**Hand-over after the visit: case packer, end of line**

They fill cartons on three packing lines and stack them by hand; backs and staffing are the problem. They want a multi-line cobot palletizing cell that works beside people, with the conveyors from their lines included. We expect to sell 12 cells a year. Works cost should stay under €250,000.

**Work**
- Four pallet orders run at once: lines 1 and 2 feed one each, line 3 feeds two. Each order takes 6 cases a minute, two shifts a day.
- Cases are 380 × 260 × 245 mm, up to 20 kg, and travel lengthwise.
- Pallets are EN 13698-1, 1200 × 800 × 144 mm, set on the floor by pallet truck. Loads reach 1.7 m, pallet included, with a slip sheet between layers.
- Changing a full pallet must not stop that order.
- After damage to a gripper, the operator must be running again in 10 minutes.

**Site**
- The lines end level with each other, 820 mm above the floor, at 0, 892 and 5,666 mm across the hall.
- Floor space is 10.5 × 9.5 m, including a truck aisle at least 2 m wide.
- Nothing brought in may exceed 500 kg or 5.5 m.
- A floor duct brings 400 V three-phase with neutral, and air at 6 bar.
- The hall is at 5 to 35 °C, dusty, and wiped down wet every day. Enclosures must be IP54.

**People**
- No fence. ISO 10218-2 and ISO/TS 15066 apply.
- Any stop button stops everything.
- People lean on conveyors: allow 200 N sideways at belt height.
- The tool face must be ISO 9409-1-50-4-M6, which their other tools use.

## Design

## Twenty-four cases a minute, four pallets open

Four orders at 6 cases a minute leave 10 s a case at each pallet. Approach, grip, lift, swing, set down and return add up to 7.4 s as planned.

| Layout | Time per case | Result |
|---|---|---|
| One large arm | 2.5 s | too slow, and needs a fence |
| Two arms, two orders each | 5 s | under the 7.4 s needed |
| Four arms, two pallets each | 10 s | chosen |

Each arm stands between two pallets, so one can be changed while the other fills. Eight cases take 59 s of their 80 s, which leaves 21 s for a slip sheet.

The stations form two facing rows, 3,820 mm apart. The screens stand out into the aisle and leave 2.21 m. Switchgear goes in the cabinet under each arm, and the sheet tray stands over the conveyors, so neither takes extra floor.

## From three lines to four pick points

The lines must shift sideways by 1,502, 1,909 and 437 mm. Straight belts with right-angle transfers would need more pushers and run the cases sideways between them. S-curves keep them lengthwise: two bends of 60°, or 18.5° for line 3, at 1,000 mm radius. The 364 mm side-flexing belt needs an inner radius of 2.2 widths, 801 mm; it gets 818.

At each station a pusher moves the case sideways on to a short pick conveyor. At 3 bar its 25 mm piston gives 147 N; a 20 kg case at friction 0.4 needs 78 N. ISO/TS 15066 allows 140 N on a trapped hand, so the regulator must go down to 2.8 bar, 137 N. At station 3 the pusher hangs from a gantry, because cases for station 4 must pass. Its slide clears them by about 12 mm.

Belts run at 0.31 m/s. Three spaced cases drag 60 × 9.81 × 0.25 = 147 N; 18 kg of belt and two 60° bends raise that to (147 + 44) × 1.69 = 323 N. The weakest drive, a 34 Nm drum motor at 53 mm radius, pulls 640 N.

A lone conveyor of about 65 kg would tip: 200 N × 0.82 m = 164 Nm against 65 × 9.81 × 0.166 = 106 Nm. So each line's conveyors are screwed end to end, and the pick conveyors are screwed to the tray frames.

## Reaching the far corner over a full load

A layer is four rows of two cases: 4 × 260 + 3 × 15 = 1,085 mm by 760 mm. Six layers end at 1,614 mm. The farthest case lies 1.09 m out in the arm's plane. Set on the bare pallet, or lifted 200 mm over a full top layer, it needs a span of up to 1.38 m. Links of 1,000 and 870 mm give 1.87 m and fold back for the near cases. The shoulder axis stands 1,586 mm above the floor.

The gripper is estimated at 9 kg, so the arm carries 29 kg.

| Joint | Needed, Nm | Rated / peak, Nm |
|---|---|---|
| J1 | 29 × 1.11² × 3.5 rad/s² = 125, plus the arm's inertia | 800 / 1140 |
| J2 | 29 × 9.81 × 1.09 = 310; about 600 with the arm | 800 / 1140 |
| J3, forearm level | 29 × 9.81 × 0.87 = 248; about 315 with forearm and wrist | 280 / 480 |
| J4 | 29 × 9.81 × 0.142 = 40 | 115 / 195 |
| J5 | little with the case plumb | 64 / 120 |
| J6 | turning inertia only | 64 / 120 |

J3 exceeds its rating while lifting over high layers. The next gear size would thicken the elbow. 315 Nm is below the peak of 480, and the way back, without a case, asks only 144 Nm. Even with the forearm always level, the cubic mean is ((315³ + 144³) / 2)^(1/3) = 258 Nm. That is only 8% under the rating and leaves out acceleration, so gear life and motor heat over the full cycle must be worked out before release; if they fail, J3 needs the next size. J5 must keep cases plumb: a level one alone asks 20 × 9.81 × 0.478 = 94 Nm.

J2 at 80°/s and 800 Nm delivers 1.1 kW; its 1.5 kW motor leaves 0.4 kW for losses in the gear. Its 10 Nm brake holds 1,600 Nm through the 160:1 gear. The load hangs 14 mm beside the middle of J2's bearing, so it tilts that with only 4 Nm. The 112 × 8 arm tube sees 21 MPa at its turned ends under 1,140 Nm. Screw holes may treble that to 63 MPa; 6061-T6 endures about 97 MPa.

Half a second at 3.5 rad/s² brings the 29 kg, 1.11 m out, to 1.9 m/s, which can injure anyone in its way. Before release each station still needs safety laser scanners, with no blind side behind a loaded pallet, and a controller with safe speed monitoring, to slow the arm, before a person is within reach, to a speed that passes the contact test. How much of the 10 s a case this takes has to be worked out: at 24 cases a minute, a full pallet of 48 leaves through the aisle every 2 minutes. The model still lacks both the scanners and this controller.

## One cartridge, four sizes

All 24 joints use the same layout: frameless motor, strain wave gear, crossed roller bearing, brake and drive board round a hollow shaft. Each is built on the bench and screwed into its casting. Ten cone screws draw each output flange on to the next link's floor; a dowel keeps the zero.

## Gripping with 15 mm between rows

Vacuum on top would hang 20 kg from the carton's flaps. A clamp holds the sides but needs room. The fixed jaw with its pad is 9 mm thick and faces the last row; the sliding jaw opens over the free side. Ribs end 11 mm above the case.

At 5.5 bar the clamp pulls π/4 × (40² − 16²) × 0.55 = 580 N. Two pads then need friction of 196 / 1,160 = 0.17 at rest and 0.18 as the swing starts; their grip on dusty cartons is to be tested. It first closes at 1 bar, with 106 N, until its sensor finds the case. Four suction cups on the sliding jaw's back take the sheets when the wrist turns.

A spare gripper is parked at every station. Automatic changers would serve only after damage, so the cost aim decides for a manual changer with two screws.

## Materials and processes at 48 arms a year

| Pieces | Material | Process, and what it asks |
|---|---|---|
| Eight arm housings | A356 | sand casting; one core, walls of about 6 mm, 2 mm stock on seats |
| Motor carriers, shields | 6061 | turning; bearing seats bored in one chucking |
| Output flanges | 7075 | turning; hard-anodised seal track |
| Rotor shafts | 42CrMo4 | turning, hardened seal track, ground seats |
| Caps | PA12 | powder printing |
| Gripper plates | 6061, 5052 | laser cutting, one fold, screws |
| Cabinets, trays, conveyors | 304 | laser, folds, sawn tube, welds |
| Switchgear plate | galvanised steel | laser and folds; it stays dry |

Die-cast housings would put eight dies on 48 arms a year; the cost aim rules them out. It also keeps sheet work free of press tools. Daily wiping decides for stainless frames.

Gears, motors, bearings, cylinders, belts, drum motors and controllers are bought.

## Cables and hoses

Power and data run from board to board through the hollow joints. The air hose runs beside them, with rotary elbows at J5 and J6. Conveyor cables lie under the belts, and the four safety controllers are linked through the floor duct.

## Building and servicing

Cartridges go into their housings, then links join from the base outward, cables are threaded and caps closed. Cabinets and conveyor frames are welded and fitted separately. On site come the lines, trays, pick conveyors, cabinets and arms. A cartridge comes out after its link is released, but the bonded ends of the arm tube and forearm do not open again.

## Check against the brief

| Target | Verdict |
|---|---|
| 6 cases a minute per order | to be tested; 7.4 s planned, longer with people near |
| 20 kg, two shifts | to be worked out, then tested; J3 runs over its rating |
| 1.7 m loads | met; 1.38 m span of 1.87 m |
| Slip sheets | to be tested; large sheets may droop, as the cups span only 200 × 74 mm, and then need a wider cup frame |
| Pallet change while running | to be worked out; two pallets per arm, but it slows with people near |
| Gripper change in 10 minutes | to be tested |
| Line ends, 820 mm height | met; infeeds at 0, 892 and 5,666 mm, belts at 820 mm |
| 10.5 × 9.5 m | met; 9.42 × 8.36 m |
| 2 m aisle | met; 2.21 m |
| Units to 5.5 m | met; longest 4.84 m, with its pusher's cover |
| Units to 500 kg | to be weighed; a station is estimated at 400 kg |
| Site power and air | met; 400 V, air regulated to 5.5 bar |
| 5 to 35 °C | wear strips met if fitted at 8 to 32 °C, with slots for 27 K either way; electronics to be tested |
| IP54 | to be tested; seals and filters throughout |
| Work without a fence | not met at full speed, nor with the pushers at 3 bar; contact forces to be tested with the arms slowed and the pushers at 2.8 bar |
| Stop buttons | all seven wired to stop the cell; to be tested |
| 200 N on conveyors | to be tested on the joined lines |
| Tool face | met; four M6 on 50 mm, 31.5 mm pilot, 6 mm dowel hole |
| €250,000 | not costed; served by sand castings, shared cartridges, no press tools and manual changers |

Weak spots are J3's overload, the 12 mm under the gantry pusher if cartons bulge, and restarting a curve belt full of queued cases. Twelve ask about 1,070 N of the 640 N drive, so the controls must halt the infeed sooner. For bulging cartons the gantry must rise.

design.py (build123d, millimetres) builds the pieces and their assembly, and ends with product, the parts list, where each made piece names the folder of its shop programs. Part 1 of 6:

FILE: design.py
"""Multi-line cobot palletizing cell: four six-axis arms on cabinets, fed by twelve belt conveyors."""

from collections import defaultdict, namedtuple
from functools import cache
from itertools import accumulate, pairwise
from math import acos, asin, atan2, ceil, copysign, cos, degrees, hypot, pi, radians, sin, tan

from build123d import *


class Sizes:
    """A group of named sizes."""

    def __init__(self, **sizes):
        vars(self).update(sizes)


# ---------------------------------------------------------------- shop standards
PITCH = {3: 0.5, 4: 0.7, 5: 0.8, 6: 1.0, 8: 1.25, 10: 1.5, 12: 1.75, 16: 2.0, 18: 1.0, 20: 1.5, 22: 1.5, 23: 1.0}  # fine from M18 up: sensors, glands, locks, buttons and plugs
CLEAR = {3: 3.4, 4: 4.5, 5: 5.5, 6: 6.6, 8: 9, 10: 11, 12: 13.5}
CAP_HEAD = {3: 5.5, 4: 7, 5: 8.5, 6: 10, 8: 13, 10: 16, 12: 18}  # ISO 4762
BUTTON_HEAD = {4: (7.6, 2.2), 5: (9.5, 2.75), 6: (10.5, 3.3), 8: (14, 4.4), 10: (17.5, 5.5)}  # ISO 7380
KEY = {3: 2.5, 4: 3, 5: 4, 6: 5, 8: 6, 10: 8, 12: 10}
SUNK_HEAD = 2.24  # ISO 10642, in diameters
SINK = 1  # countersunk heads lie this far under a round surface
POINT = 118
SLIP, TIGHT, BOND = 0.04, 0.04, 0.06  # pilot clearance, interference and glue gap, on diameter
MILLED_SLIP, LARGEST_BORED = 0.12, 100  # a larger seat is milled, and needs more clearance
LEAD, BARB = 0.5, 0.4  # lead-in chamfer; catch of a snap
EDGE_BREAK = 0.3  # on the cut edges that a hand meets, where a piece is too large to be tumbled

# ---------------------------------------------------------------- arm
BASE_HEIGHT, BASE_FOOT, BASE_RIM, BASE_CONE = 226, 250, 18, 105
BASE_PCD, BASE_POCKET, POCKET_PCD, BASE_RINGS = 228, 34, 240, (135, 180)
SOCKET_HEIGHT, SOCKET_FACE, SOCKET_BORE, SOCKET_BOSS, PLUG_THREAD = 40, 130, 25, 44, 23
SHOULDER_RISE, SHOULDER_OUT = 130, 158  # J2 above the J1 face; J2 face from the J1 axis
UPPER_ARM, FOREARM, FLANGE_DROP = 1000, 870, 140
TUBE_OUT, FOREARM_OUT, WRIST_OUT = 255, 75, 217  # sideways from the J1 axis
ROLL_SEAM = 190  # the J4 face, from the J3 axis
TUBE_D, TUBE_WALL, TUBE_SEAT, TUBE_SOCKET = 112, 8, 110, 45
CONE_ROOT, CONE_TIP, CONE_SPIGOT, CONE_SOCKET = 124, 66, 60, 26
SEAM, WALL = 1, 6  # gap between links; cast wall
SCORE, BEAD = Sizes(w=4, deep=1), Sizes(w=3, high=0.8)  # a seam that is cast into a link; the bead along a parting
POSE = Sizes(j1=9.5, j2=25, j3=124)
COCKPIT = Sizes(d=128, bore=104, pcd=116, tilt=28, x=-24, z=226, cap=12)
TOOL = Sizes(top=92, face=63, pcd=50, pilot=31.5, pilot_depth=6, dowel=6, bore=20)  # ISO 9409-1-50-4-M6
TOOL_SOCKET = Sizes(m=8, pitch=0.5, length=12, flat=42, z=36, apart=20, pocket=(38, 16))  # two M8 sockets, IEC 61076-2-104, with a panel thread M8 x 0.5, seal on a milled flat


def joint_sizes(**given):
    """One size of joint cartridge. Its z runs from the housing's mouth inward; the output is at -z."""
    j = Sizes(**given)
    j.ring = j.hub - 4
    j.z_bearing = j.seal + j.spline
    j.z_brim = j.z_bearing + j.bearing
    j.z_carrier = j.z_brim + j.brim
    j.z_seat = j.z_carrier + CARRIER_WALL
    j.z_stator = j.z_seat + 2
    j.z_shield = j.z_stator + j.motor_length + 4
    j.z_brake = j.z_shield + SHIELD
    j.z_board = j.z_brake + BRAKE_FOOT + j.post
    j.z_rings = j.z_board - 3
    j.z_front, j.z_rear = j.z_seat - BALL_WIDTH, j.z_shield - 2
    j.z_disc = j.z_rings - CODE_DISC
    j.z_steady = j.z_disc - FLOAT - j.steady.width
    j.z_sleeve = j.z_steady - FLOAT - SLEEVE_GRIP
    j.z_code = max(j.z_sleeve + 2, j.z_brake + j.brake + 1)
    j.z_radial = CONE_SCREW.lip + j.radial / 2 - j.reach
    j.seat = j.gear + 2 * CARRIER_COLLAR.wall
    j.post_pcd = (j.carrier + j.motor) / 2
    j.throat = j.gear_pcd - 2 * j.gear_screw - 1
    j.nose, j.slot = j.shaft - 3, 2 * round(j.lead / 2 + 2.1)  # the inner seal's track; the leads' slot
    j.back, j.cap_pcd = j.shell - 22, j.shell - 11
    return j


# Joint cartridges: hat-type strain wave gears of sizes 45, 32, 25 and 20, frameless 48 V motors; torques in Nm at the joint, amps at the crest of the peak phase current
CARRIER_WALL, SHIELD, BRAKE_FOOT, BALL_WIDTH, WINDING, BOARD = 10, 8, 3, 7, 5, 1.6
MEGA_FIT = Sizes(bus=13.72, motor=10.87, back=-2.33)  # the pegs of Molex 76829-0008 and -0006, from the header's middle
BOARD_NOTCH, HOSE, BUS = 10, 6, (8, 6.5, 6, 4.5)  # the cables' way past a board; the air hose; the bus cable as far as J2, to J3, to J4, and beyond
COLLAR, CAP_WALL, CAP_SPIGOT, CORD, SPRING, RING_SCREWS = 3, 3, 7, 2.5, 1, 12
GROOVE = (-1.4, -4.8)  # the O-ring's groove in a cap's spigot
INNER_SEAL, SLOT_DEPTH = Sizes(wall=5, width=4), 10  # between output flange and rotor shaft; of the leads' slot in the carrier
CODE_DISC, SLEEVE_GRIP, FLOAT = 2, 4, 0.5  # the output's disc; the bearing sleeve's hold on the rotor shaft; the room at each side of the tube bearing's outer ring
GEAR_PILOT, DOWEL_OUT = 0.01, 4  # the rigid ring's clearance in the output bearing; how far a cartridge's dowels enter its housing
CARRIER_COLLAR = Sizes(wall=2, grip=4)  # it reaches over the flexspline's brim, and grips that much of the output bearing
CONE_SCREW = Sizes(step=30, lip=3.5, draw=0.3, point=0.375, lengths=(12, 16, 20, 25))  # ISO 4027; each stands off its seat by draw; its point's length in diameters
LINK_DOWELS = {5: 14, 6: 22, 8: 26, 10: 30}  # their lengths by diameter
# The fork that takes the heat from a large board's bridge to a shelf in the housing: its prongs lie at each side of the motor's plug
SPREADER = Sizes(t=8, angle=135, prongs=(10.5, 28), tip=23, rim=(69, 86), half=55, pad=36, pad_t=3, gap=2.4, screw=4, screws=(-30, 0, 30), pcd=160, shelf=73, shelf_t=9, shelf_arc=90)
Bearing = namedtuple("Bearing", "name bore outside width")
SWIVEL = Sizes(d=9, drop=17, spout=12, at=(-3.6, 1.2))  # the air hose's rotary elbow behind the boards of J5 and J6
LARGE = joint_sizes(
    name="L", size=45, ratio=160, watts=1500, rated=800, peak=1140, brake_nm=10, amps=60, lead=8, shell=204, length=196, cap=36, hub=160, reach=24, radial=12, dowel=10, dish=101,
    seal=10, spline=19, bearing=30, brim=4, gear=190, gear_pcd=178, gear_screw=6, gear_count=16, gear_bolt=60, gear_dowel=45, ring_pcd=140, ring_screw=8, ring_bolt=45, under=12,
    flex=114, motor=115, motor_length=54, rotor=74, carrier=131, shaft=45, ball=58, ball_name=6809, bore=39, tube=36, tube_wall=3, steady=Bearing(6707, 35, 44, 5), brake=22, post=35, post_screw=4,
    grams=Sizes(outer=1750, inner=1500, flex=520, spline=1230, wave=760, stator=1750, rotor=520, brake=900, disc=110))
MIDDLE = joint_sizes(
    name="M", size=32, ratio=160, watts=750, rated=280, peak=480, brake_nm=4, amps=27, lead=5, shell=156, length=146, cap=32, hub=115, reach=20, radial=10, dowel=8, dish=70,
    seal=8, spline=14, bearing=24, brim=3, gear=142, gear_pcd=130, gear_screw=5, gear_count=12, gear_bolt=50, gear_dowel=40, ring_pcd=98, ring_screw=6, ring_bolt=35, under=10,
    flex=82, motor=85, motor_length=36, rotor=54, carrier=101, shaft=35, ball=47, ball_name=6807, bore=29, tube=26, tube_wall=2, steady=Bearing(6705, 25, 32, 4), brake=16, post=25, post_screw=4,
    grams=Sizes(outer=920, inner=590, flex=210, spline=440, wave=270, stator=620, rotor=170, brake=380, disc=45))
ROLL = joint_sizes(
    name="R", size=25, ratio=160, watts=500, rated=115, peak=195, brake_nm=2, amps=20, lead=4, shell=CONE_ROOT, hub=88, reach=18, radial=8, dowel=6, dish=43,
    seal=7, spline=11, bearing=18, brim=3, gear=110, gear_pcd=102, gear_screw=4, gear_count=12, gear_bolt=40, gear_dowel=35, ring_pcd=74, ring_screw=5, ring_bolt=30, under=9,
    flex=63, motor=70, motor_length=32, rotor=46, carrier=88, shaft=30, ball=42, ball_name=6806, bore=24, tube=21, tube_wall=1.5, steady=Bearing(6704, 20, 27, 4), brake=14, post=22, post_screw=3,
    grams=Sizes(outer=450, inner=290, flex=115, spline=200, wave=130, stator=360, rotor=95, brake=240, disc=30))
SMALL = joint_sizes(
    name="S", size=20, ratio=160, watts=300, rated=64, peak=120, brake_nm=1, amps=13, lead=3, shell=102, length=120, cap=24, hub=72, reach=17, radial=6, dowel=5, dish=34,
    seal=6, spline=9, bearing=15, brim=3, gear=90, gear_pcd=82, gear_screw=3, gear_count=12, gear_bolt=35, gear_dowel=30, ring_pcd=60, ring_screw=4, ring_bolt=25, under=8,
    flex=51, motor=60, motor_length=26, rotor=38, carrier=74, shaft=25, ball=37, ball_name=6805, bore=19, tube=18, tube_wall=2, steady=Bearing(6703, 17, 23, 4), brake=12, post=20, post_screw=3,
    grams=Sizes(outer=260, inner=150, flex=75, spline=105, wave=70, stator=220, rotor=55, brake=140, disc=20))
CARTRIDGES = (LARGE, MIDDLE, ROLL, SMALL)

# T-shaped barrels: the neck's place from the mouth, its length, its diameters at root and end, its socket, the cable port behind it, the seams round the barrel, and those that end at the neck
ELBOW_FACE = 170  # sideways from the J1 axis
LOWER_BARREL = Sizes(j=LARGE, at=TUBE_OUT - SHOULDER_OUT - SEAM, length=160, root=140, end=126, blend=16, bore=TUBE_SEAT, depth=TUBE_SOCKET, screw=6, port=(120, 40), rings=(7, 186), arcs=(30, 166))
UPPER_BARREL = Sizes(j=MIDDLE, at=TUBE_OUT - ELBOW_FACE - SEAM, length=132, root=118, end=126, blend=3, bore=TUBE_SEAT, depth=TUBE_SOCKET, screw=6, port=(102, 36), rings=(14,), arcs=(112,))
PITCH_BARREL = Sizes(j=SMALL, at=64, length=88, root=78, end=74, blend=8, bore=CONE_SPIGOT, depth=CONE_SOCKET, screw=5, port=(78, 28), rings=(10,), arcs=())
WRIST_BARREL = Sizes(j=SMALL, at=60, length=WRIST_OUT - FOREARM_OUT - PITCH_BARREL.at - SEAM, root=88, end=SMALL.shell, blend=4, bore=SMALL.hub, depth=SMALL.reach - SEAM,
                     screw=SMALL.radial, port=(78, 28), rings=(10,), arcs=())
# Bends: the pivot that their sections fan about, the inner and outer reach of the first and last section, how much the outer corner swells, and how many degrees from its back the seams of its cover run
SHOULDER_BEND = Sizes(pivot=(114, 20), first=(12, 216), last=(12, 208), swell=38, seams=56)
ELBOW_BEND = Sizes(pivot=(88, 20), first=(10, 166), last=(10, 140), swell=14)
CONE_LENGTH = FOREARM - ROLL_SEAM - SEAM - PITCH_BARREL.length
TUBE_LENGTH = UPPER_ARM - LOWER_BARREL.length - UPPER_BARREL.length + 2 * TUBE_SOCKET
TOOL.length = FLANGE_DROP - WRIST_BARREL.at - SEAM

# ---------------------------------------------------------------- gripper: z = 0 is the tool flange's face, the jaw slides along x
STEM_D, STEM_LENGTH, STEM_BORE = 66, 110, 22  # its length is counted with the tool changer
CHANGER = Sizes(split=14, height=40, spigot=30, reach=16, seat=7, air=6, lock=8, cone=3, key=6)  # manual tool changer, ISO 9409-1-50-4-M6 on both faces
DECK_T, JAW_T, JAW_WIDTH, JAW_DEPTH, DECK_WIDTH, DECK_BACK = 6, 8, 290, 195, 260, -75
RIB = Sizes(t=10, depth=88, toe=20, taper=110, relief=12, screw=5, along=(25, 75, 135, 195), down=(28, 76), cheek=55)  # all ribs end above the case's top
FIXED_JAW, OPEN_JAW, JAW_STROKE = 135, -200, 100  # the jaws' inner faces; the stroke goes 31 past the 260 case, and leaves 25 between the jaw's plate and the deck
# Beside a case there is only a jaw with its pad, 9 thick on the fixed side. Rows are laid 15 apart with that side to the last row, and the sliding jaw opens over the free pallet.
PAD, PAD_HOLES = (270, 70, 3), (-120, -40, 40, 120)  # a worn pad is pushed off through the holes
CUPS = Sizes(y=100, rows=(-188, -114), stem=16)  # on the sliding jaw's back, above the case's top: the wrist turns them down on to a slip sheet
FITTING = Sizes(flats=13, nut=10, hose=14, barrel=10, d=4)  # on each cup's stem
CLAMP = Sizes(back=100, front=-63, width=150, height=56, rods=52, rod=16, piston=40, yoke=12)  # guided cylinder

# ---------------------------------------------------------------- station: J1 stands on x = y = 0, the pick conveyor lies toward +y
STATION_PITCH, ROW_DISTANCE, PALLET_OUT, PALLET_TOP = 3900, 3820, 842, 144
PLINTH = Sizes(top=142, half=425, flat=388, sole=44, length=1200, t=4, end=8, duct=480)
FLOOR_LUG = Sizes(w=44, length=70, t=12, x=409, anchor=12, jack=20)  # each takes an anchor
PLINTH_CROSS = Sizes(length=750, lap=70, rib=4)  # the members across the plinth, under the frame posts, and the ribs that carry their ends
CABINET = Sizes(half=250, length=1190, top=935, bevel=70, t=2, lip=845, foot=146)
DOOR = Sizes(bottom=150, top=840, gap=2, hinge_gap=4, fold=10, hinges=(240, 735), lock_y=58, lock=22, swing=100)
DOOR_FRAME = Sizes(x=237.5, t=3, window=(28, 560), margin=25)
DOOR_SEAL, HOOD_SEAL = Sizes(w=12, t=13, inset=6), Sizes(w=14, t=5)  # both are squeezed by a fifth
FRAME_TUBE, FRAME_SPAN, RUNNER, SMALL_TUBE = (60, 60, 3), 130, (100, 60, 3), (30, 30, 3)
NUT_STRIP = Sizes(length=76, w=18, t=8, bolts=(-27, 27))  # gives thin sheet two M6 threads
PEDESTAL = Sizes(flange=340, flange_corner=50, flange_t=12, column=250, corner=35, t=5, top=1229, plate=20, bolts=(150, 70), hole=100, gland=1130)
SCREEN = Sizes(w=565, h=320, t=50, y=-726, z=1356, lean=20, bezel=(28, 17), glass=3, tape=1, room=1.5, bolts=(55, 37.5))  # VESA-type plate
POST = Sizes(w=80, depth=50, y=-700, bottom=800, t=2, arm=840, hole=40, ribs=50, strips=(810, 1120), buttons=(900, 985, 1050))
POST_FLANGE = Sizes(w=180, h=150, t=6, z=820, bolts=(76, 58))
SENSOR_OUT, STOP_HALF, STOP_TOP = 540, 615, 145
BACKPLATE = Sizes(length=1140, bottom=170, top=830, t=3, fold=25, rails=(400, 680), rail=(163, 553), uprights=570, arms=850)
RUN_Z, ENTRY = 520, Sizes(half=90, height=32, motors=(80, 60, 40, 20), stop=0, hoses=(-20, -40), eyes=(-60, -80))  # cables run in lanes under the belts
UPPER_RUN_Z = RUN_Z + 10  # an earth wire lies over each motor's cable, and a pusher's switch cables over its hoses
TRAY = Sizes(length=1200, width=800, stack=100, y=1628, z=1514, tilt=20, t=2, lip=24, posts=372, front=1362, rear=1890, bottom=680, fingers=170, guard=160, tie=760)
PARKED = (470, 1172)

# ---------------------------------------------------------------- conveyors: x runs with the belt from the tail end, z = 0 is the floor
BELT_TOP, BELT_WIDTH, BELT_T, BELT_PITCH, SPROCKET_W, SPROCKET_TEETH, SPROCKETS = 820, 364, 10, 25.4, 40, 13, (-125, 0, 125)
SPROCKET_D = BELT_PITCH / sin(radians(180 / SPROCKET_TEETH)) - BELT_T  # the belt's inner face lies on it, and its hinges on the pitch circle
TOOTH, BELT_RIB, BELT_TAB = Sizes(w=12, h=4.5, play=0.5), Sizes(w=4, h=3, play=0.2), Sizes(y=(93, 99, 103), hook=4.5, h=7)
SIDE_T, SIDE_OUT, SIDE_TOP, SIDE_BOTTOM, INFEED_TOP, INFEED_BOTTOM, SHAFT_IN = 4, 190, 818, 670, 816, 555, 60
SIDE_IN, SHAFT_Z = SIDE_OUT - SIDE_T, BELT_TOP - BELT_T - SPROCKET_D / 2
SHAFT = Sizes(square=40, body=344, collar=30, journal=25, end=239, drive=332, key=(8, 7, 50), key_at=289)  # key DIN 6885
FLANGE_BEARING = Sizes(square=95, bolts=35, screw=10, t=14, boss=70, height=28, insert=52, reach=36, nut_plate=12)  # UCF205
GEARBOX = Sizes(y=242, width=90, length=110, arm=130, motor=124, drop=300)
STRIP = Sizes(w=20, web=12, t=10, lip=4, out=110, short=135, end=65, pitch=430, curve_pitch=240, lead=1.5, growth=0.005)  # it grows so much more than its bed in 27 K
SHOULDER_SCREW = Sizes(m=4, thread=6, d=5.5, length=6, head=8.5, head_t=2.4, play=0.2)  # DIN 923; a strip slides under its head
RETURN_GUIDE = Sizes(floor=10, web=3, lip=12, lip_t=4, play=1.5, screws=165, ramp=30, mouth=(7, 2, 3))  # mouth: how far floor, web and lip open at its ends
BED = Sizes(t=4, short=125, window=170, rung=60, pitch=300, access=16)
CROSS_TUBE, CROSS_IN, LEDGE = (30, 30, 4), 30, 30  # cross members stand that far from a bed's ends
NIP_PLATE = Sizes(t=3, reach=32)  # it closes the nip between belt and case stop to a gap of 2
CABLE_TRAY = Sizes(line=75, pick=200, h=25, t=1, floor=RUN_Z - 7, lane=20, hanger=40, screw=5, earth=70)
INFEED_HOLES, ROLLER_BOSS = ((237, 590), (355, 590), (473, 590), (440, 740), (225, 625), (533, 643)), Sizes(d=56, t=8)
INFEED_SLOTS, INFEED_FLANGE = ((185, 765, 30), (344, 780, 24), (398, 690, 70), (433, 690, 70)), Sizes(w=55, t=3)  # x, z and length of each upright slot; the flange inside a side's lower edge
STOP_BOX = Sizes(size=75, depth=55, z=618, foot=8)  # on each infeed's far side
SPLICE = Sizes(gap=10, z=682)  # a line's conveyors are screwed end to end, so that none can tip alone
ROLLER_D, LEG_TUBE, LEG_GAP, FOOT_D = 30, (40, 40, 2), 0.15, 76
TIE_ROLLERS = (-58, 58)  # a return roller on each side of the tray's tie carries the long pick belt's slack over the tie's nut strips
LEG = Sizes(bottom=52, top=695, braces=(170,), foot_plate=16)
INFEED_LEG = Sizes(bottom=100, top=620, braces=(190, 430), foot_plate=16, shares=(0.15, 0.85))
RAIL = Sizes(d=12, line=188, pick=204, z=850, stud=778, tab=30, span=500)  # line, pick: from the middle of those belts
FLARE = Sizes(angle=25, length=75, radius=24)  # the pick rails' mouth takes a case that is 40 off the middle
CURVE_R, HEAD_SECTION, BELT_SPEED = 1000, 300, 335  # degrees a second at the sprockets: 19 m/min
INFEED_START, INFEED_LENGTH = -6225, 710
CURVE_START = INFEED_START + INFEED_LENGTH + SPLICE.gap
MAIN_LINE, OUTER_LINE, LINE_END = 1650, 2135, 190  # from the stations' J1
PICK_HEAD, PICK_SHORT, PICK_LONG = 625, 1410, 1895
PUSHER = Sizes(bore=25, bar=3, stroke=400, size=50, cap=20, slide=160, rail=(15, 10), z=858, cover=150, top=900, blade=350, t=8, eye=290)  # rodless cylinder with a ball rail
PUSHER_SWITCH = Sizes(length=30, w=12, t=4.5, screw=3, lead=3)  # it finds the piston's magnet at an end of the stroke
GANTRY = Sizes(out=375, bottom=520, top=1224, paddle=(450, 100, 12), hanger_w=80, z=930, wear=3)  # the paddle may wear so far before its screws stand out
CASE_STOP = Sizes(bottom=SIDE_TOP - NIP_PLATE.t, top=910, wing=90, out=8, legs=780)
CASE = (380, 260, 245)


# ================================================================ features that many pieces share
Drill = namedtuple("Drill", "at along d depth tap thread pitch sink ream", defaults=(0, 0, 0, 0, False))
UP, DOWN = (0, 0, 1), (0, 0, -1)


def tapped(at, along, m, thread, through=False, fine=0):
    """A metric thread, drilled three pitches deeper; a through one is tapped two pitches past its wall."""
    pitch = fine or PITCH[m]
    thread += 2 * pitch * through
    return Drill(at, along, round((m - pitch) * 20) / 20, thread + 3 * pitch, m, thread, pitch)


def pilot_radius(seat):
    """Of a pilot that slides into a casting's seat of that diameter."""
    return (seat - (SLIP if seat <= LARGEST_BORED else MILLED_SLIP)) / 2


def circle_of(pcd, count, start=0):
    return [(pcd / 2 * cos(radians(start + 360 * k / count)), pcd / 2 * sin(radians(start + 360 * k / count))) for k in range(count)]


def corners(x, y):
    return [(-x, -y), (x, -y), (x, y), (-x, y)]


def radial_places(frame, d, z, angles=range(30, 360, 60)):
    """Places round the z of frame on diameter d, each with its z pointing outward."""
    return [frame * Rot(0, 0, angle) * Pos(d / 2, 0, z) * Rot(0, 90, 0) for angle in angles]


def mouth(place):
    """The point and the inward direction of a hole whose place has its z pointing out of the work."""
    return tuple(place.position), tuple(-place.z_axis.direction)


def sunk_holes(frame, d, bore, z, m):
    return [Drill(*mouth(p), CLEAR[m], (d - bore) / 2 + 2, sink=SUNK_HEAD * m + 2 * SINK) for p in radial_places(frame, d, z)]


def cone_places(frame, d, z):
    """An output's ten cone screws stand in opposite pairs; its one dowel stands on +x."""
    return radial_places(frame, d, z, [angle for angle in range(0, 360, CONE_SCREW.step) if angle % 180])


def sketch(points, plane=Plane.XY):
    with BuildSketch(plane) as outline:
        with BuildLine():
            Polyline(*points, close=True)
        make_face()
    return outline.sketch


def half(points):
    """The half section (r, z) of a round piece."""
    return sketch(points, Plane.XZ)


def tube_section(outer, inner, z0, z1):
    return half([(inner / 2, z0), (outer / 2, z0), (outer / 2, z1), (inner / 2, z1)])


def spun(points):
    with BuildPart() as body:
        revolve(half(points), Axis.Z)
    return body.part


Fold = namedtuple("Fold", "points t radius")  # the middle line of a folded sheet in XZ, its thickness and its inner bend radius


def folded(fold, y0, y1, broken=False):
    """A folded sheet between two y, with square or broken edges."""
    with BuildPart() as sheet:
        with BuildSketch(Plane.XZ.offset(-y1)):
            with BuildLine():
                FilletPolyline(*fold.points, radius=fold.radius + fold.t / 2)
            trace(line_width=fold.t)
        extrude(amount=y1 - y0)
        if broken:
            through = sheet.edges().filter_by(lambda edge: abs(edge.length - fold.t) < 1e-6)
            rim = [face for face in sheet.faces() if any(edge in through for edge in face.edges())]
            chamfer([edge for face in rim for edge in face.edges() if edge not in through], EDGE_BREAK)
    return sheet.part


Tube = namedtuple("Tube", "w h wall")


@cache
def make_tube(tube, length, mitre=0):
    """A sawn length of box section along z; the mitre raises the +x side of its far end."""
    with BuildPart() as cut:
        with BuildSketch():
            RectangleRounded(tube.w, tube.h, tube.wall + 1)
            RectangleRounded(tube.w - 2 * tube.wall, tube.h - 2 * tube.wall, 1, mode=Mode.SUBTRACT)
        extrude(amount=length + tube.w)
        split(bisect_by=Plane((0, 0, length), z_dir=(-sin(radians(mitre)), 0, cos(radians(mitre)))), keep=Keep.BOTTOM)
        if mitre:  # the square end of a mitred post or beam lies open
            break_edges(cut.faces().filter_by(Plane.XY))
    return cut.part


@cache
def make_rod(d, length):
    with BuildPart() as rod:
        pin((0, 0, 0), UP, d, length)
    return rod.part


def plate_threads(points, m, t):
    return [tapped((x, y, t), DOWN, m, t, True) for x, y in points]


def bevelled(across, corner):
    """A square with cut corners."""
    a, b = across / 2, across / 2 - corner
    return [(a, -b), (a, b), (b, a), (-b, a), (-a, b), (-a, -b), (-b, -a), (b, -a)]


def drill(holes):
    """Cuts holes, with their drill points, threads and countersinks, from the piece being built."""
    tools = []
    for h in holes:
        r = (h.tap or h.d) / 2
        rim = [(h.sink / 2, 0), (r, h.sink / 2 - r)] if h.sink else [(r, 0)]
        thread = [(r, h.thread), (h.d / 2, h.thread)] if h.tap else []
        tip = h.depth + h.d / 2 / tan(radians(POINT / 2))
        tools.append(Plane(h.at, z_dir=h.along) * spun([(0, -2), (rim[0][0], -2), *rim, *thread, (h.d / 2, h.depth), (0, tip)]))
    add(tools, mode=Mode.SUBTRACT)


def break_edges(faces):
    """Breaks the edges of these faces of the piece being built."""
    chamfer([edge for face in faces for edge in face.edges()], EDGE_BREAK)


def bore_through(points, d):
    with Locations(*points):
        Hole(d / 2)


def block(x, y, z, mode=Mode.ADD):
    """A box between two x, two y and two z in the piece being built."""
    with Locations((sum(x) / 2, sum(y) / 2, sum(z) / 2)):
        Box(abs(x[1] - x[0]), abs(y[1] - y[0]), abs(z[1] - z[0]), mode=mode)


def pin(at, along, d, length, mode=Mode.ADD):
    """A cylinder from a point along a direction in the piece being built."""
    with Locations(Plane(at, z_dir=along)):
        Cylinder(d / 2, length, align=(Align.CENTER, Align.CENTER, Align.MIN), mode=mode)


@cache
def make_screw(norm, m, length):
    """ISO 4762, 7380, 10642, 4026 or 4027: the face that bears (the top of a countersunk head or set screw) lies on z = 0."""
    r = m / 2
    if norm == "ISO4762":
        top, head = m, [(CAP_HEAD[m] / 2, 0), (CAP_HEAD[m] / 2, m)]
    elif norm == "ISO7380":
        across, top = BUTTON_HEAD[m]
        head = [(across / 2, 0), (across / 2, 0.3 * top), (0.3 * across, top)]
    else:
        top, head = 0, [(SUNK_HEAD * r, 0)] if norm == "ISO10642" else []
    neck = r - SUNK_HEAD * r if norm == "ISO10642" else 0
    end = [(r - CONE_SCREW.point * m, -length), (r, CONE_SCREW.point * m - length)] if norm == "ISO4027" else [(r, -length)]
    with BuildPart() as screw:
        revolve(half([(0, -length), *end, (r, neck), *head, (0, top)]), Axis.Z)
        with BuildSketch(Plane.XY.offset(top)):
            RegularPolygon(KEY[m] / 2 * {"ISO4762": 1, "ISO4026": 0.6, "ISO4027": 0.6}.get(norm, 0.8), 6, major_radius=False)
        extrude(amount=-0.4 * m, mode=Mode.SUBTRACT)
    return screw.part


@cache
def make_ring(outer, inner, width):
    """A plain bought ring: a bearing's race, a spring or a seal."""
    with BuildPart() as ring:
        revolve(tube_section(outer, inner, 0, width), Axis.Z)
    return ring.part


@cache
def make_dowel(d, length):
    with BuildPart() as dowel:
        revolve(half([(0, 0), (d / 2 - 0.6, 0), (d / 2, 0.6), (d / 2, length - 0.6), (d / 2 - 0.6, length), (0, length)]), Axis.Z)
    return dowel.part


# ================================================================ joint cartridge
def gear_points(j):
    return circle_of(j.gear_pcd, j.gear_count, 180 / j.gear_count)


def ring_points(j):
    return circle_of(j.ring_pcd, RING_SCREWS, 180 / RING_SCREWS)


def post_points(j):
    return circle_of(j.post_pcd, 3, 60)


def gear_dowels(j):
    """Two dowels in the carrier clock flexspline and output bearing, with play; not quite opposite, they let the cartridge into its housing one way only."""
    return [circle_of(j.gear_pcd, 1, angle)[0] for angle in (0, 180 - 360 / j.gear_count)]


def slot_floor(j):
    """How near the axis the end shield's slot comes."""
    return j.motor / 2 - j.lead - 3


def lead_slot(j, floor, z0, z1):
    """An open slot on +y. The leads are laid into it with their plugs on, and stay inside the carrier's diameter, so that they pass the housing's ledge."""
    with BuildSketch(Plane.XY.offset(z0)) as slot:
        with Locations((0, floor + j.carrier / 4)):
            SlotOverall(j.carrier / 2, j.slot, rotation=90)
    extrude(slot.sketch, z1 - z0, mode=Mode.SUBTRACT)


def carrier_outline(j):
    """Outside and inside (r, z) of the motor carrier, each from front to back.
    Its collar is bored in one chucking with the front bearing's seat, and centres flexspline and output bearing on the rotor by a light press."""
    pilot, seat, stator = pilot_radius(j.seat), (j.ball + BOND / 2) / 2, (j.motor + BOND) / 2
    collar, front = (j.gear - TIGHT) / 2, j.z_brim - CARRIER_COLLAR.grip
    outside = [(pilot, front), (pilot, j.z_seat - LEAD), (pilot - LEAD, j.z_seat), (j.carrier / 2, j.z_seat), (j.carrier / 2, j.z_shield)]
    inside = [(collar + LEAD, front), (collar, front + LEAD), (collar, j.z_carrier),
              (seat - 2, j.z_carrier), (seat - 2, j.z_front), (seat, j.z_front), (seat, j.z_seat - LEAD), (seat + LEAD, j.z_seat), (stator - 1.5, j.z_seat),
              (stator - 1.5, j.z_stator + WINDING), (stator, j.z_stator + WINDING), (stator, j.z_shield - LEAD), (stator + LEAD, j.z_shield)]
    return outside, inside


def carrier_holes(j):
    return [*(Drill((x, y, j.z_carrier), UP, CLEAR[j.gear_screw], CARRIER_WALL + 0.5) for x, y in gear_points(j)),
            *(tapped((x, y, j.z_shield), DOWN, j.post_screw, 11) for x, y in post_points(j)),
            *(Drill((x, y, j.z_carrier), UP, j.gear_screw, CARRIER_WALL + 2, ream=True) for x, y in gear_dowels(j)),
            Drill((0, j.motor / 2 - 3.5, j.z_carrier), UP, 3, CARRIER_WALL + 0.5)]  # the gauges' tail is potted in this one, and then pinned into its plug


@cache
def make_motor_carrier(j):
    outside, inside = carrier_outline(j)
    with BuildPart() as carrier:
        revolve(half(outside + inside[::-1]), Axis.Z)
        lead_slot(j, (j.motor - j.slot) / 2 - 1, j.z_shield - SLOT_DEPTH, j.z_shield)
        drill(carrier_holes(j))
    return carrier.part


def shield_outline(j):
    pilot, seat, spring = (j.motor + BOND - SLIP) / 2, (j.ball + BOND / 2) / 2, j.z_rear + BALL_WIDTH + SPRING
    outside = [(pilot - LEAD, j.z_rear), (pilot, j.z_rear + LEAD), (pilot, j.z_shield), (j.carrier / 2, j.z_shield), (j.carrier / 2, j.z_brake)]
    inside = [(seat + LEAD, j.z_rear), (seat, j.z_rear + LEAD), (seat, spring), (seat - 4, spring), (seat - 4, j.z_brake)]
    return outside, inside


def shield_holes(j):
    return [Drill((x, y, j.z_brake), DOWN, CLEAR[j.post_screw], SHIELD + 0.5) for x, y in post_points(j)]


@cache
def make_end_shield(j):
    outside, inside = shield_outline(j)
    with BuildPart() as shield:
        revolve(half(outside + inside[::-1]), Axis.Z)
        lead_slot(j, slot_floor(j), j.z_rear, j.z_brake)
        drill(shield_holes(j))
    return shield.part


def shaft_seats(j):
    """(diameter, from, to) along the rotor shaft: inner seal, wave generator, bearing, shoulder, collar, rotor, bearing, brake hub, bearing sleeve."""
    collar, rear = j.z_stator + WINDING, j.z_rear + BALL_WIDTH
    ends = [j.seal - INNER_SEAL.width + 0.5, j.seal + 1, j.z_bearing + 1, j.z_front - 1, j.z_seat, collar - 2, collar, j.z_rear, rear + 1, j.z_sleeve, j.z_sleeve + SLEEVE_GRIP]
    sizes = [j.nose - j.shaft, -2 + TIGHT, -0.5, 0.01, 3, 7, 3 - BOND, 0.01, -1 + TIGHT, j.steady.outside - j.shaft + TIGHT]
    return [(j.shaft + d, a, b) for d, (a, b) in zip(sizes, pairwise(ends))]


def shaft_outline(j):
    steps = list(dict.fromkeys((d / 2, z) for d, a, b in shaft_seats(j) for z in (a, b)))
    (r0, z0), (r1, z1) = steps[0], steps[-1]
    return [(r0 - LEAD, z0), (r0, z0 + LEAD), *steps[1:-1], (r1, z1 - LEAD), (r1 - LEAD, z1)], [(j.bore / 2, z0), (j.bore / 2, z1)]


@cache
def make_rotor_shaft(j):
    outside, inside = shaft_outline(j)
    with BuildPart() as shaft:
        revolve(half(outside + inside[::-1]), Axis.Z)
    return shaft.part


def sleeve_outline(j):
    """Pressed on the rotor shaft's end, the sleeve has the tube bearing in the same bore, and the motor's code disc outside. From back to front."""
    bore, seat, rim, back = j.steady.outside / 2, (j.shaft + 3 - BOND) / 2, j.shaft / 2 + 2, j.z_steady + j.steady.width
    return ([(seat - LEAD, back), (seat, back - LEAD), (seat, j.z_code), (rim, j.z_code), (rim, j.z_sleeve)],
            [(bore + 0.3, back), (bore, back - 0.3), (bore, j.z_sleeve)])


@cache
def make_bearing_sleeve(j):
    outside, inside = sleeve_outline(j)
    with BuildPart() as sleeve:
        revolve(half(outside + inside[::-1]), Axis.Z)
    return sleeve.part


def flange_outline(j):
    """The output flange: its rim is the pilot of the next link and the track of the lip seal, its collar centres it on the rigid ring, and it holds the inner seal."""
    rim, collar, dish, tube = pilot_radius(j.hub), (j.ring + SLIP) / 2, j.dish / 2, (j.steady.bore + BOND) / 2
    way, seat, z, stop = j.tube / 2 - j.tube_wall, j.nose / 2 + INNER_SEAL.wall, j.seal - INNER_SEAL.width, cable_tube_span(j)[0]
    outside = [(rim - 1, -j.reach), (rim, 1 - j.reach), (rim, j.seal + COLLAR)]
    inside = [(dish, -j.reach), (dish, stop - 2), (way + 1, stop - 2), (way, stop - 1), (way, stop), (tube, stop), (tube, z - LEAD), (tube + LEAD, z), (seat, z), (seat, j.seal - LEAD),
              (seat + LEAD, j.seal), (collar, j.seal), (collar, j.seal + COLLAR - LEAD), (collar + LEAD, j.seal + COLLAR)]
    return outside, inside


def flange_holes(j):
    """The seats of the cone screws, which bear on their front flanks."""
    return [Drill(*mouth(p), j.radial / 4 + 1, j.radial / 2, sink=j.radial) for p in cone_places(Location(), j.hub, j.z_radial + CONE_SCREW.draw)]


def dowel_slot(j):
    """Width, length and depth of the slot across the flange's rim that the link's dowel slides into: it sets the angle, and leaves the height free."""
    return j.dowel + SLIP, 3 * j.dowel + 1, ceil(j.reach + j.z_radial + j.dowel / 2 + 1)


@cache
def make_output_flange(j):
    outside, inside = flange_outline(j)
    with BuildPart() as flange:
        revolve(half(outside + inside[::-1]), Axis.Z)
        for x, y in ring_points(j):
            pin((x, y, -j.reach), UP, CAP_HEAD[j.ring_screw] + 1, j.reach + j.seal - j.under, Mode.SUBTRACT)
            pin((x, y, -j.reach), UP, CLEAR[j.ring_screw], j.reach + j.seal, Mode.SUBTRACT)
        width, length, depth = dowel_slot(j)
        with BuildSketch(Plane((j.hub / 2, 0, -j.reach))):
            SlotOverall(length, width)
        extrude(amount=depth, mode=Mode.SUBTRACT)
        drill(flange_holes(j))
    return flange.part


def cable_tube_span(j):
    return j.seal - INNER_SEAL.width - 8, j.z_board + 3


def cable_tube_ends(j):
    """(r, z) of its turned ends, each from the end inward: the seat in the output flange, and those of the code disc and the tube bearing."""
    (front, back), r, body = cable_tube_span(j), j.steady.bore / 2, j.tube / 2
    neck, seat, disc = j.seal - INNER_SEAL.width + LEAD, r + 0.005, r - 0.2
    return ([(r - 0.3, front), (r, front + 0.3), (r, neck), (body, neck)],
            [(disc - 0.3, back), (disc, back - 0.3), (disc, j.z_disc), (seat, j.z_disc), (seat, j.z_steady), (body, j.z_steady)])


@cache
def make_cable_tube(j):
    (front, back), bore = cable_tube_ends(j), j.tube / 2 - j.tube_wall
    with BuildPart() as tube:
        revolve(half([*front, *back[::-1], *((bore, z) for z in cable_tube_span(j)[::-1])]), Axis.Z)
    return tube.part


@cache
def make_drive_board(j):
    with BuildPart() as board:
        with BuildSketch():
            Circle(board_size(j) / 2)
            Circle(j.tube / 2 + 1, mode=Mode.SUBTRACT)
            with Locations(*post_points(j)):
                Circle((j.post_screw + 0.3) / 2, mode=Mode.SUBTRACT)
            with Locations((board_size(j) / 2, 0), (0, board_size(j) / 2)):
                Circle(BOARD_NOTCH, mode=Mode.SUBTRACT)
            if j in (LARGE, MIDDLE):
                with Locations(*power_pegs(j)):
                    Circle(1.5, mode=Mode.SUBTRACT)
        extrude(amount=BOARD)
    return board.part


def board_size(j):
    return j.post_pcd + 2.5 * j.post_screw


def power_pegs(j):
    """The two bus headers lie along the rim, the motor's across it."""
    plugs = board_plugs(j)
    headers = (plugs.port, 90, MEGA_FIT.bus), (plugs.tube, 90, MEGA_FIT.bus), (plugs.motor, 0, MEGA_FIT.motor)
    return [Pos(x, y) * Rot(0, 0, degrees(atan2(y, x)) + turn) * Pos(side * out, MEGA_FIT.back) for (x, y), turn, out in headers for side in (-1, 1)]


def board_plugs(j):
    """Where the leads are plugged in: each at a share of the board's radius and an angle."""
    spots = dict(tube=(0.8, 235), port=(0.55, 290), motor=(0.55, SPREADER.angle), brake=(0.87, SPREADER.angle), gauge=(0.62, 68), buttons=(0.8, 200))
    return Sizes(**{name: circle_of(share * board_size(j), 1, angle)[0] for name, (share, angle) in spots.items()})


SPREADER.z = LARGE.z_board + BOARD + SPREADER.gap
SPREADER.place = Pos(0, 0, SPREADER.z) * Rot(0, 0, SPREADER.angle)
SPREADER.bolts = [circle_of(SPREADER.pcd, 1, angle)[0] for angle in SPREADER.screws]


def spreader_holes():
    return [Drill((x, y, 0), UP, CLEAR[SPREADER.screw], SPREADER.t + 1) for x, y in SPREADER.bolts]


@cache
def make_heat_spreader():
    """Pads, fork and shelf come to 1.2 K/W, so that the bridge's 16 W at the rated torque leave it 20 K over the housing."""
    s = SPREADER
    with BuildPart() as fork:
        with BuildSketch():
            Circle(s.rim[1])
            Circle(s.rim[0], mode=Mode.SUBTRACT)
            with Locations((s.tip, 0)):
                Rectangle(s.rim[1], 2 * s.half, align=(Align.MIN, Align.CENTER), mode=Mode.INTERSECT)
            with Locations(*((s.tip, side * sum(s.prongs) / 2) for side in (-1, 1))):
                Rectangle(s.rim[0] - s.tip, s.prongs[1] - s.prongs[0], align=(Align.MIN, Align.CENTER))
        extrude(amount=s.t)
        drill(spreader_holes())
    return fork.part


@cache
def make_thermal_pad():
    """Drawn free, from its prong down: it is squeezed on to the switches, the shunts and the copper round them."""
    s = SPREADER
    with BuildPart() as pad:
        Box(s.pad, s.prongs[1] - s.prongs[0], s.pad_t, align=(Align.MIN, Align.CENTER, Align.MAX))
    return pad.part


@cache
def make_ball_ring(bearing, outer):
    _, bore, outside, width = bearing
    gap, rim, mid = 0.04 * outer, (outside if outer else bore) / 2, width / 2
    r, ridge, ball = bore / 2 + 0.15 * (outside - bore) + 5 * gap, (bore + outside) / 4 + gap, width / 6 + gap
    with BuildPart() as ring:
        revolve(half([(rim, 0), (r, 0), (r, mid - ball), (ridge, mid - ball), (ridge, mid + ball), (r, mid + ball), (r, width), (rim, width)]), Axis.Z)
    return ring.part


def race(j, gap):
    """The roller track between the rings of the crossed roller bearing."""
    r, mid, v = j.hub / 2 + gap, (j.z_bearing + j.z_brim) / 2, j.bearing / 10
    return [(r, j.z_bearing), (r, mid - v), (r + v / 2, mid), (r, mid + v), (r, j.z_brim)]


@cache
def make_output_bearing_outer(j):
    with BuildPart() as ring:
        revolve(half([*race(j, 0.05), (j.gear / 2, j.z_brim), (j.gear / 2, j.z_bearing)]), Axis.Z)
        bore_through(gear_points(j) + gear_dowels(j), CLEAR[j.gear_screw])
    return ring.part


def inner_ring_holes(j):
    return [tapped((x, y, j.z_bearing), UP, j.ring_screw, j.ring_bolt - j.under - j.spline + 2) for x, y in ring_points(j)]


@cache
def make_output_bearing_inner(j):
    """Its collar is ground with the race, and centres the rigid ring."""
    pilot, edge = (j.ring + GEAR_PILOT) / 2, j.z_bearing - COLLAR
    with BuildPart() as ring:
        revolve(half([(pilot, j.z_bearing), (pilot, edge + LEAD), (pilot + LEAD, edge), (j.hub / 2, edge), *race(j, 0)[1:], (j.flex / 2 + 1, j.z_brim), (j.flex / 2 + 1, j.z_bearing)]), Axis.Z)
        drill(inner_ring_holes(j))
    return ring.part


@cache
def make_flexspline(j):
    r, brim, rim, sheet = j.flex / 2, j.hub / 2 + 1, j.gear / 2, j.z_brim + 0.8
    with BuildPart() as hat:
        revolve(half([(r, j.seal + 1), (r, sheet), (brim, sheet), (brim, j.z_brim), (rim, j.z_brim), (rim, j.z_carrier - 0.3), (rim - 0.3, j.z_carrier), (brim, j.z_carrier), (brim, sheet + 0.8),
                      (r - 0.8, sheet + 0.8), (r - 0.8, j.seal + 1)]), Axis.Z)
        bore_through(gear_points(j) + gear_dowels(j), CLEAR[j.gear_screw])
    return hat.part


@cache
def make_torque_sensor(j):
    with BuildPart() as gauges:
        revolve(tube_section(j.hub - 2, j.flex + 2, j.z_brim + 1.6, j.z_brim + 2.4), Axis.Z)
    return gauges.part


@cache
def make_circular_spline(j):
    with BuildPart() as ring:
        revolve(tube_section(j.ring, j.flex + 0.4, j.seal, j.z_bearing), Axis.Z)
        bore_through(ring_points(j), CLEAR[j.ring_screw])
    return ring.part


@cache
def make_wave_generator(j):
    """Its hub reaches to the front bearing's inner ring, and holds that against the shaft's shoulder."""
    with BuildPart() as cam:
        revolve(tube_section(j.flex - 1.8, j.shaft - 2, j.seal + 1, j.z_bearing), Axis.Z)
        revolve(tube_section(0.76 * j.flex, j.shaft + 5, j.seal + 1, j.seal + 1 + j.spline / 3), Axis.Z, mode=Mode.SUBTRACT)
        revolve(tube_section(j.shaft + 3.6, j.shaft + 0.4, j.z_bearing, j.z_front), Axis.Z)
    return cam.part


@cache
def make_stator(j):
    with BuildPart() as stator:
        revolve(tube_section(j.motor, j.rotor + 1, j.z_stator + WINDING, j.z_stator + j.motor_length - WINDING), Axis.Z)
        revolve(tube_section(j.motor - 6, j.rotor + 3, j.z_stator, j.z_stator + j.motor_length), Axis.Z)
        block((-2, 2), (j.motor / 2 - 2.9, j.motor), (j.z_stator, j.z_shield), Mode.SUBTRACT)
    return stator.part


@cache
def make_rotor(j):
    with BuildPart() as rotor:
        revolve(tube_section(j.rotor, j.shaft + 3, j.z_stator + WINDING, j.z_stator + j.motor_length - WINDING), Axis.Z)
    return rotor.part


def brake_size(j):
    return j.post_pcd - 3 * j.post_screw


@cache
def make_brake_body(j):
    """Pressure plate, armature and coil, with the friction disc's room between them."""
    with BuildPart() as brake:
        revolve(tube_section(j.carrier, j.shaft + 6, j.z_brake, j.z_brake + BRAKE_FOOT), Axis.Z)
        revolve(tube_section(brake_size(j), j.shaft + 6, j.z_brake, j.z_brake + j.brake), Axis.Z)
        revolve(tube_section(brake_size(j) - 6, j.shaft, j.z_brake + BRAKE_FOOT, j.z_brake + BRAKE_FOOT + 2.4), Axis.Z, mode=Mode.SUBTRACT)
        lead_slot(j, brake_size(j) / 2 + 0.5, j.z_brake, j.z_brake + BRAKE_FOOT)
        bore_through(post_points(j), CLEAR[j.post_screw])
    return brake.part


@cache
def make_brake_disc(j):
    with BuildPart() as disc:
        revolve(tube_section(j.shaft + 4, j.shaft - 1, j.z_brake + 1, j.z_sleeve), Axis.Z)
        revolve(tube_section(brake_size(j) - 8, j.shaft, j.z_brake + BRAKE_FOOT + 0.2, j.z_brake + BRAKE_FOOT + 2.2), Axis.Z)
    return disc.part


@cache
def make_motor_encoder_ring(j):
    with BuildPart() as ring:
        revolve(tube_section(j.shaft + 22, j.shaft + 3, j.z_code, j.z_rings), Axis.Z)
        revolve(tube_section(j.shaft + 10, j.bore, j.z_rings - 4, j.z_rings), Axis.Z, mode=Mode.SUBTRACT)
    return ring.part


@cache
def make_output_encoder_ring(j):
    with BuildPart() as ring:
        revolve(tube_section(j.shaft + 8, j.steady.bore - 0.4 + BOND / 2, j.z_disc, j.z_rings), Axis.Z)
    return ring.part


STUD = 20


@cache
def make_board_post(m, length):
    """A hexagon spacer, male and female; its shoulder lies on z = 0."""
    with BuildPart() as post:
        with BuildSketch():
            RegularPolygon(CAP_HEAD[m] / 2, 6, major_radius=False)
        extrude(amount=length)
        pin((0, 0, 0), DOWN, m, STUD)
        pin((0, 0, length), DOWN, m, 9, Mode.SUBTRACT)
    return post.part


@cache
def make_lip_seal(shaft, bore, width):
    """Drawn free: its rubber case is pressed into the bore, its lip is stretched over the shaft."""
    out, lip = bore / 2 + 0.2, shaft / 2 - 0.4
    with BuildPart() as seal:
        revolve(half([(out, 0), (out, width), (out - 1.5, width), (out - 1.5, 1.5), (lip + 2.5, 1.5), (lip + 2.5, width - 1), (lip, width - 1), (lip, width - 2), (lip + 1, 0)]), Axis.Z)
    return seal.part


@cache
def make_hose_swivel():
    """A push-in rotary elbow: the hose from the hollow shaft turns in its foot, and the other leaves along +x."""
    s = SWIVEL
    with BuildPart() as elbow:
        pin((0, 0, -s.drop), UP, s.d, s.drop + s.d / 2 + 1)
        pin((0, 0, 0), (1, 0, 0), s.d - 0.6, s.spout)
        pin((0, 0, -s.drop), UP, HOSE, s.drop + HOSE / 2 + 1, Mode.SUBTRACT)
        pin((0, 0, 0), (1, 0, 0), HOSE - 0.1, s.spout, Mode.SUBTRACT)
    return elbow.part


def cord_seat(bore):
    """The groove's floor that squeezes an O-ring by a fifth in a bore."""
    return bore - 1.6 * CORD


@cache
def make_o_ring(bore):
    with BuildPart() as ring:
        Torus((cord_seat(bore) + CORD) / 2, CORD / 2)
    return ring.part


def cap_points(pcd):
    return circle_of(pcd, *CAP_SCREWS)

@cache
def make_cap(d, bore, pcd, height, buttons=0):
    """A domed cap; its rim lies on z = 0 and its spigot, with the O-ring's groove, goes into the bore."""
    edge, crown, spigot, groove = min(0.7 * height, 18), height / 7, bore / 2 - 0.2, cord_seat(bore) / 2
    with BuildPart() as cap:
        with BuildSketch(Plane.XZ):
            with BuildLine():
                Polyline((d / 2 - 0.04 * height, height - crown - edge), (d / 2, 0), (spigot, 0), (spigot, GROOVE[0]), (groove, GROOVE[0]), (groove, GROOVE[1]), (spigot, GROOVE[1]),
                         (spigot, LEAD - CAP_SPIGOT), (spigot - LEAD, -CAP_SPIGOT), (groove - 1.5, -CAP_SPIGOT), (groove - 1.5, height - crown - CAP_WALL - 1), (0, height - CAP_WALL), (0, height))
                top = TangentArc((0, height), (d / 2 - edge, height - crown), tangent=(1, 0))
                TangentArc(top @ 1, (d / 2 - 0.04 * height, height - crown - edge), tangent=top % 1)
            make_face()
        revolve(axis=Axis.Z)
        bore_through(cap_points(pcd), CLEAR[3])
        for x, y in cap_points(pcd):
            pin((x, y, CAP_SEAT), UP, CAP_POCKET, height, Mode.SUBTRACT)
        if buttons:
            bore_through(circle_of(BUTTON_PCD, buttons), BUTTON_HOLE)
            for x, y in circle_of(BUTTON_PCD, buttons):
                pin((x, y, height - 1.5), UP, BUTTON_HOLE + 4, 2, Mode.SUBTRACT)
            revolve(tube_section(BUTTON_RING + SCORE.w, BUTTON_RING - SCORE.w, height - 1.8, height), Axis.Z, mode=Mode.SUBTRACT)
        else:  # a joint cap's screw pockets open to its rim
            with BuildSketch(Plane.XY.offset(CAP_SEAT)):
                with PolarLocations(pcd / 2, *CAP_SCREWS):
                    Rectangle(d - pcd, CAP_POCKET, align=(Align.MIN, Align.CENTER))
            extrude(amount=height, mode=Mode.SUBTRACT)
    return cap.part


CAP_SEAT, BUTTON_PCD, BUTTON_HOLE, BUTTON_RING = 4, 44, 12, 84  # a seam runs round the buttons
CAP_SCREWS, CAP_POCKET = (3, 60), CAP_HEAD[3] + 1.5  # their number and the first one's angle; the room for a head


def make_joint_cap(j):
    return make_cap(j.shell, j.back, j.cap_pcd, j.cap)


def make_cockpit_cap():
    return make_cap(COCKPIT.d, COCKPIT.bore, COCKPIT.pcd, COCKPIT.cap, 3)


# ================================================================ links of the arm
# A casting is its skin less its room. The room is given as cored, with STOCK on every seat; the seats are then cut to size.
STOCK = 2
Seat = namedtuple("Seat", "frame d depth outer throat", defaults=((),))  # a machined bore; the z of its frame points into the work from a face of diameter outer; throat: (d, depth) of a bore behind it


def cut_seats(seats):
    for s in seats:
        add(s.frame * spun([(0, -1), (s.d / 2 + LEAD, -1), (s.d / 2 + LEAD, 0), (s.d / 2, LEAD), (s.d / 2, s.depth), (0, s.depth)]), mode=Mode.SUBTRACT)
        if s.throat:
            add(s.frame * make_rod(*s.throat), mode=Mode.SUBTRACT)


def score(r, z):
    """(r, z) of a seam in an outline that runs toward +z."""
    return [(r, z - SCORE.w / 2), (r - SCORE.deep, z), (r, z + SCORE.w / 2)]


def ledge_end(j):
    return j.z_seat + 3 * j.gear_screw + 3


def bored_throat(j):
    """The smallest cartridge passes its ledge with less room than a core can hold, so that ledge is bored with the seat."""
    return (j.throat, ledge_end(j) + 3) if j is SMALL else ()


def cartridge_room(j):
    """(r, z) of the room round a cartridge's gear, as far as the end of the ledge that it is screwed to."""
    throat = j.throat / 2 - STOCK * bool(bored_throat(j))
    return [(0, 0), (j.seat / 2 - STOCK, 0), (j.seat / 2 - STOCK, j.z_seat - STOCK), (throat, j.z_seat - STOCK), (throat, ledge_end(j))]


def ledge_holes(j, frame=Location()):
    grip = j.z_seat - j.z_bearing
    return [*(tapped(*mouth(frame * Pos(x, y, j.z_seat) * Rot(180, 0, 0)), j.gear_screw, j.gear_bolt - grip + 1.5) for x, y in gear_points(j)),
            *(Drill(*mouth(frame * Pos(x, y, j.z_seat) * Rot(180, 0, 0)), j.gear_screw + 0.2, DOWEL_OUT + 1.5) for x, y in gear_dowels(j)),
            *(tapped(*mouth(frame * SPREADER.place * Pos(x, y)), SPREADER.screw, SPREADER.shelf_t, True) for x, y in SPREADER.bolts if j is LARGE)]


def heat_shelf():
    """It is cast on the wall of a large joint's housing, and its face is milled for the heat spreader."""
    s = SPREADER
    with BuildPart() as shelf:
        revolve(Rot(0, 0, s.angle - s.shelf_arc / 2) * tube_section(BASE_FOOT, 2 * s.shelf, s.z - s.shelf_t, s.z + STOCK), Axis.Z, s.shelf_arc)
    return shelf.part


def socket_room(bore, depth):
    """(r, z) of a cored socket and its shoulder."""
    return [(0, 0), (bore / 2 - STOCK, 0), (bore / 2 - STOCK, depth - STOCK), (bore / 2 - 5, depth - STOCK), (bore / 2 - 5, depth + 4)]


def output_holes(j, frame, d):
    """Of a link's socket for an output flange: the cone screws' threads, and one dowel's hole."""
    z, wall = -j.z_radial - SEAM, (d - j.hub) / 2
    return [*(tapped(*mouth(p), j.radial, wall, True) for p in cone_places(frame, d, z)), Drill(*mouth(*radial_places(frame, d, z, [0])), j.dowel, wall + 3, ream=True)]


def cap_holes(frame, pcd):
    return [tapped(*mouth(frame * Pos(x, y, 0)), 3, 7.5) for x, y in cap_points(pcd)]


# ---- T-shaped barrels: z is the joint's axis, the neck points along +x
def neck_frame(b):
    return Pos(b.length, 0, b.at) * Rot(0, -90, 0)


def back_frame(j):
    return Pos(0, 0, j.length)


def neck_screw_depth(b):
    return min(b.depth / 2, 14)


def barrel_skin(b):
    j, collar = b.j, 2 * neck_screw_depth(b)
    with BuildPart() as skin:
        seams = [point for z in b.rings for point in score(j.shell / 2, z)]
        revolve(half([(0, 0), (j.shell / 2, 0), *seams, (j.shell / 2, j.length), (0, j.length)]), Axis.Z)
        with BuildSketch(Plane.XZ) as neck:
            with BuildLine():
                Polyline((b.root / 2, b.length - j.shell / 2 + 2), (b.root / 2, b.length), (0, b.length), (0, 0), (b.end / 2, 0),
                         *(score(b.end / 2, collar - SCORE.w / 2) if b.bore == TUBE_SEAT else [(b.end / 2, collar)]))
                Spline((b.end / 2, collar), (b.root / 2, b.length - j.shell / 2 + 2), tangents=((0, 1), (0, 1)))
            make_face()
        add(neck_frame(b) * revolve(neck.sketch, Axis.Z, mode=Mode.PRIVATE))
        fillet([e for e in skin.edges() if e.geom_type == GeomType.BSPLINE and abs(hypot((e @ 0.5).X, (e @ 0.5).Y) - j.shell / 2) < 0.01], b.blend)
        for z in b.arcs:
            start = degrees(asin((((b.root / 2 + b.blend + 1) ** 2 - (z - b.at) ** 2) ** 0.5) / (j.shell / 2)))
            groove = half([(j.shell / 2 + SCORE.deep, z - SCORE.w), (j.shell / 2 - SCORE.deep, z), (j.shell / 2 + SCORE.deep, z + SCORE.w)])
            revolve(Rot(0, 0, start) * groove, Axis.Z, 360 - 2 * start, mode=Mode.SUBTRACT)
    return skin.part


def barrel_room(b):
    j, r, neck = b.j, b.j.shell / 2 - WALL, min(b.root, b.end) / 2 - WALL
    with BuildPart() as room:
        add(neck_frame(b) * spun([*socket_room(b.bore, b.depth), (neck, b.depth + 12), (neck, b.length), (0, b.length)]))
        pin((0, 0, 0), UP, j.shell + 1, j.length, Mode.SUBTRACT)
        pin((0, 0, b.port[0]), (1, 0, 0), b.port[1], j.shell / 2 + 10)
        revolve(half([*cartridge_room(j), (r, ledge_end(j) + 8), (r, j.length - 16), (j.back / 2 - STOCK, j.length - 11), (j.back / 2 - STOCK, j.length), (0, j.length)]), Axis.Z)
        if j is LARGE:
            add(heat_shelf(), mode=Mode.SUBTRACT)
    return room.part


def barrel_seats(b):
    j = b.j
    return [Seat(Location(), j.seat, j.z_seat, j.shell, bored_throat(j)), Seat(back_frame(j) * Rot(180, 0, 0), j.back, j.length - SPREADER.z if j is LARGE else 15, j.shell),
            Seat(neck_frame(b), b.bore, b.depth, b.end)]


def barrel_holes(b):
    neck = output_holes(b.j, neck_frame(b), b.end) if b is WRIST_BARREL else sunk_holes(neck_frame(b), b.end, b.bore, neck_screw_depth(b), b.screw)
    return ledge_holes(b.j) + cap_holes(back_frame(b.j), b.j.cap_pcd) + neck


@cache
def make_barrel(b):
    with BuildPart() as barrel:
        add(barrel_skin(b))
        add(barrel_room(b), mode=Mode.SUBTRACT)
        cut_seats(barrel_seats(b))
        drill(barrel_holes(b))
    return barrel.part


def oval(centre, angle, long, wide):
    """A section of a bend, turned by angle from facing +z toward facing +x."""
    with BuildSketch(Plane(centre, x_dir=(cos(angle), 0, -sin(angle)), z_dir=(sin(angle), 0, cos(angle)))) as section:
        with BuildLine():
            Spline(*[(long * x, wide * y) for x, y in circle_of(1, 20)], periodic=True)
        make_face()
    return section.sketch


def fan_ovals(bend, wall):
    """Centre, angle, length and width of the ovals that fan about a bend's pivot."""
    for k in range(13):
        angle = radians(90 * k / 12)
        ease = (1 - cos(2 * angle)) / 2
        near, far = (a + (b - a) * ease for a, b in zip(bend.first, bend.last))
        wide, far = far - near, far + bend.swell * sin(2 * angle) ** 2
        yield Vector(bend.pivot[0], 0, bend.pivot[1]) + Vector(-cos(angle), 0, sin(angle)) * (near + far) / 2, angle, far - near - 2 * wall, wide - 2 * wall
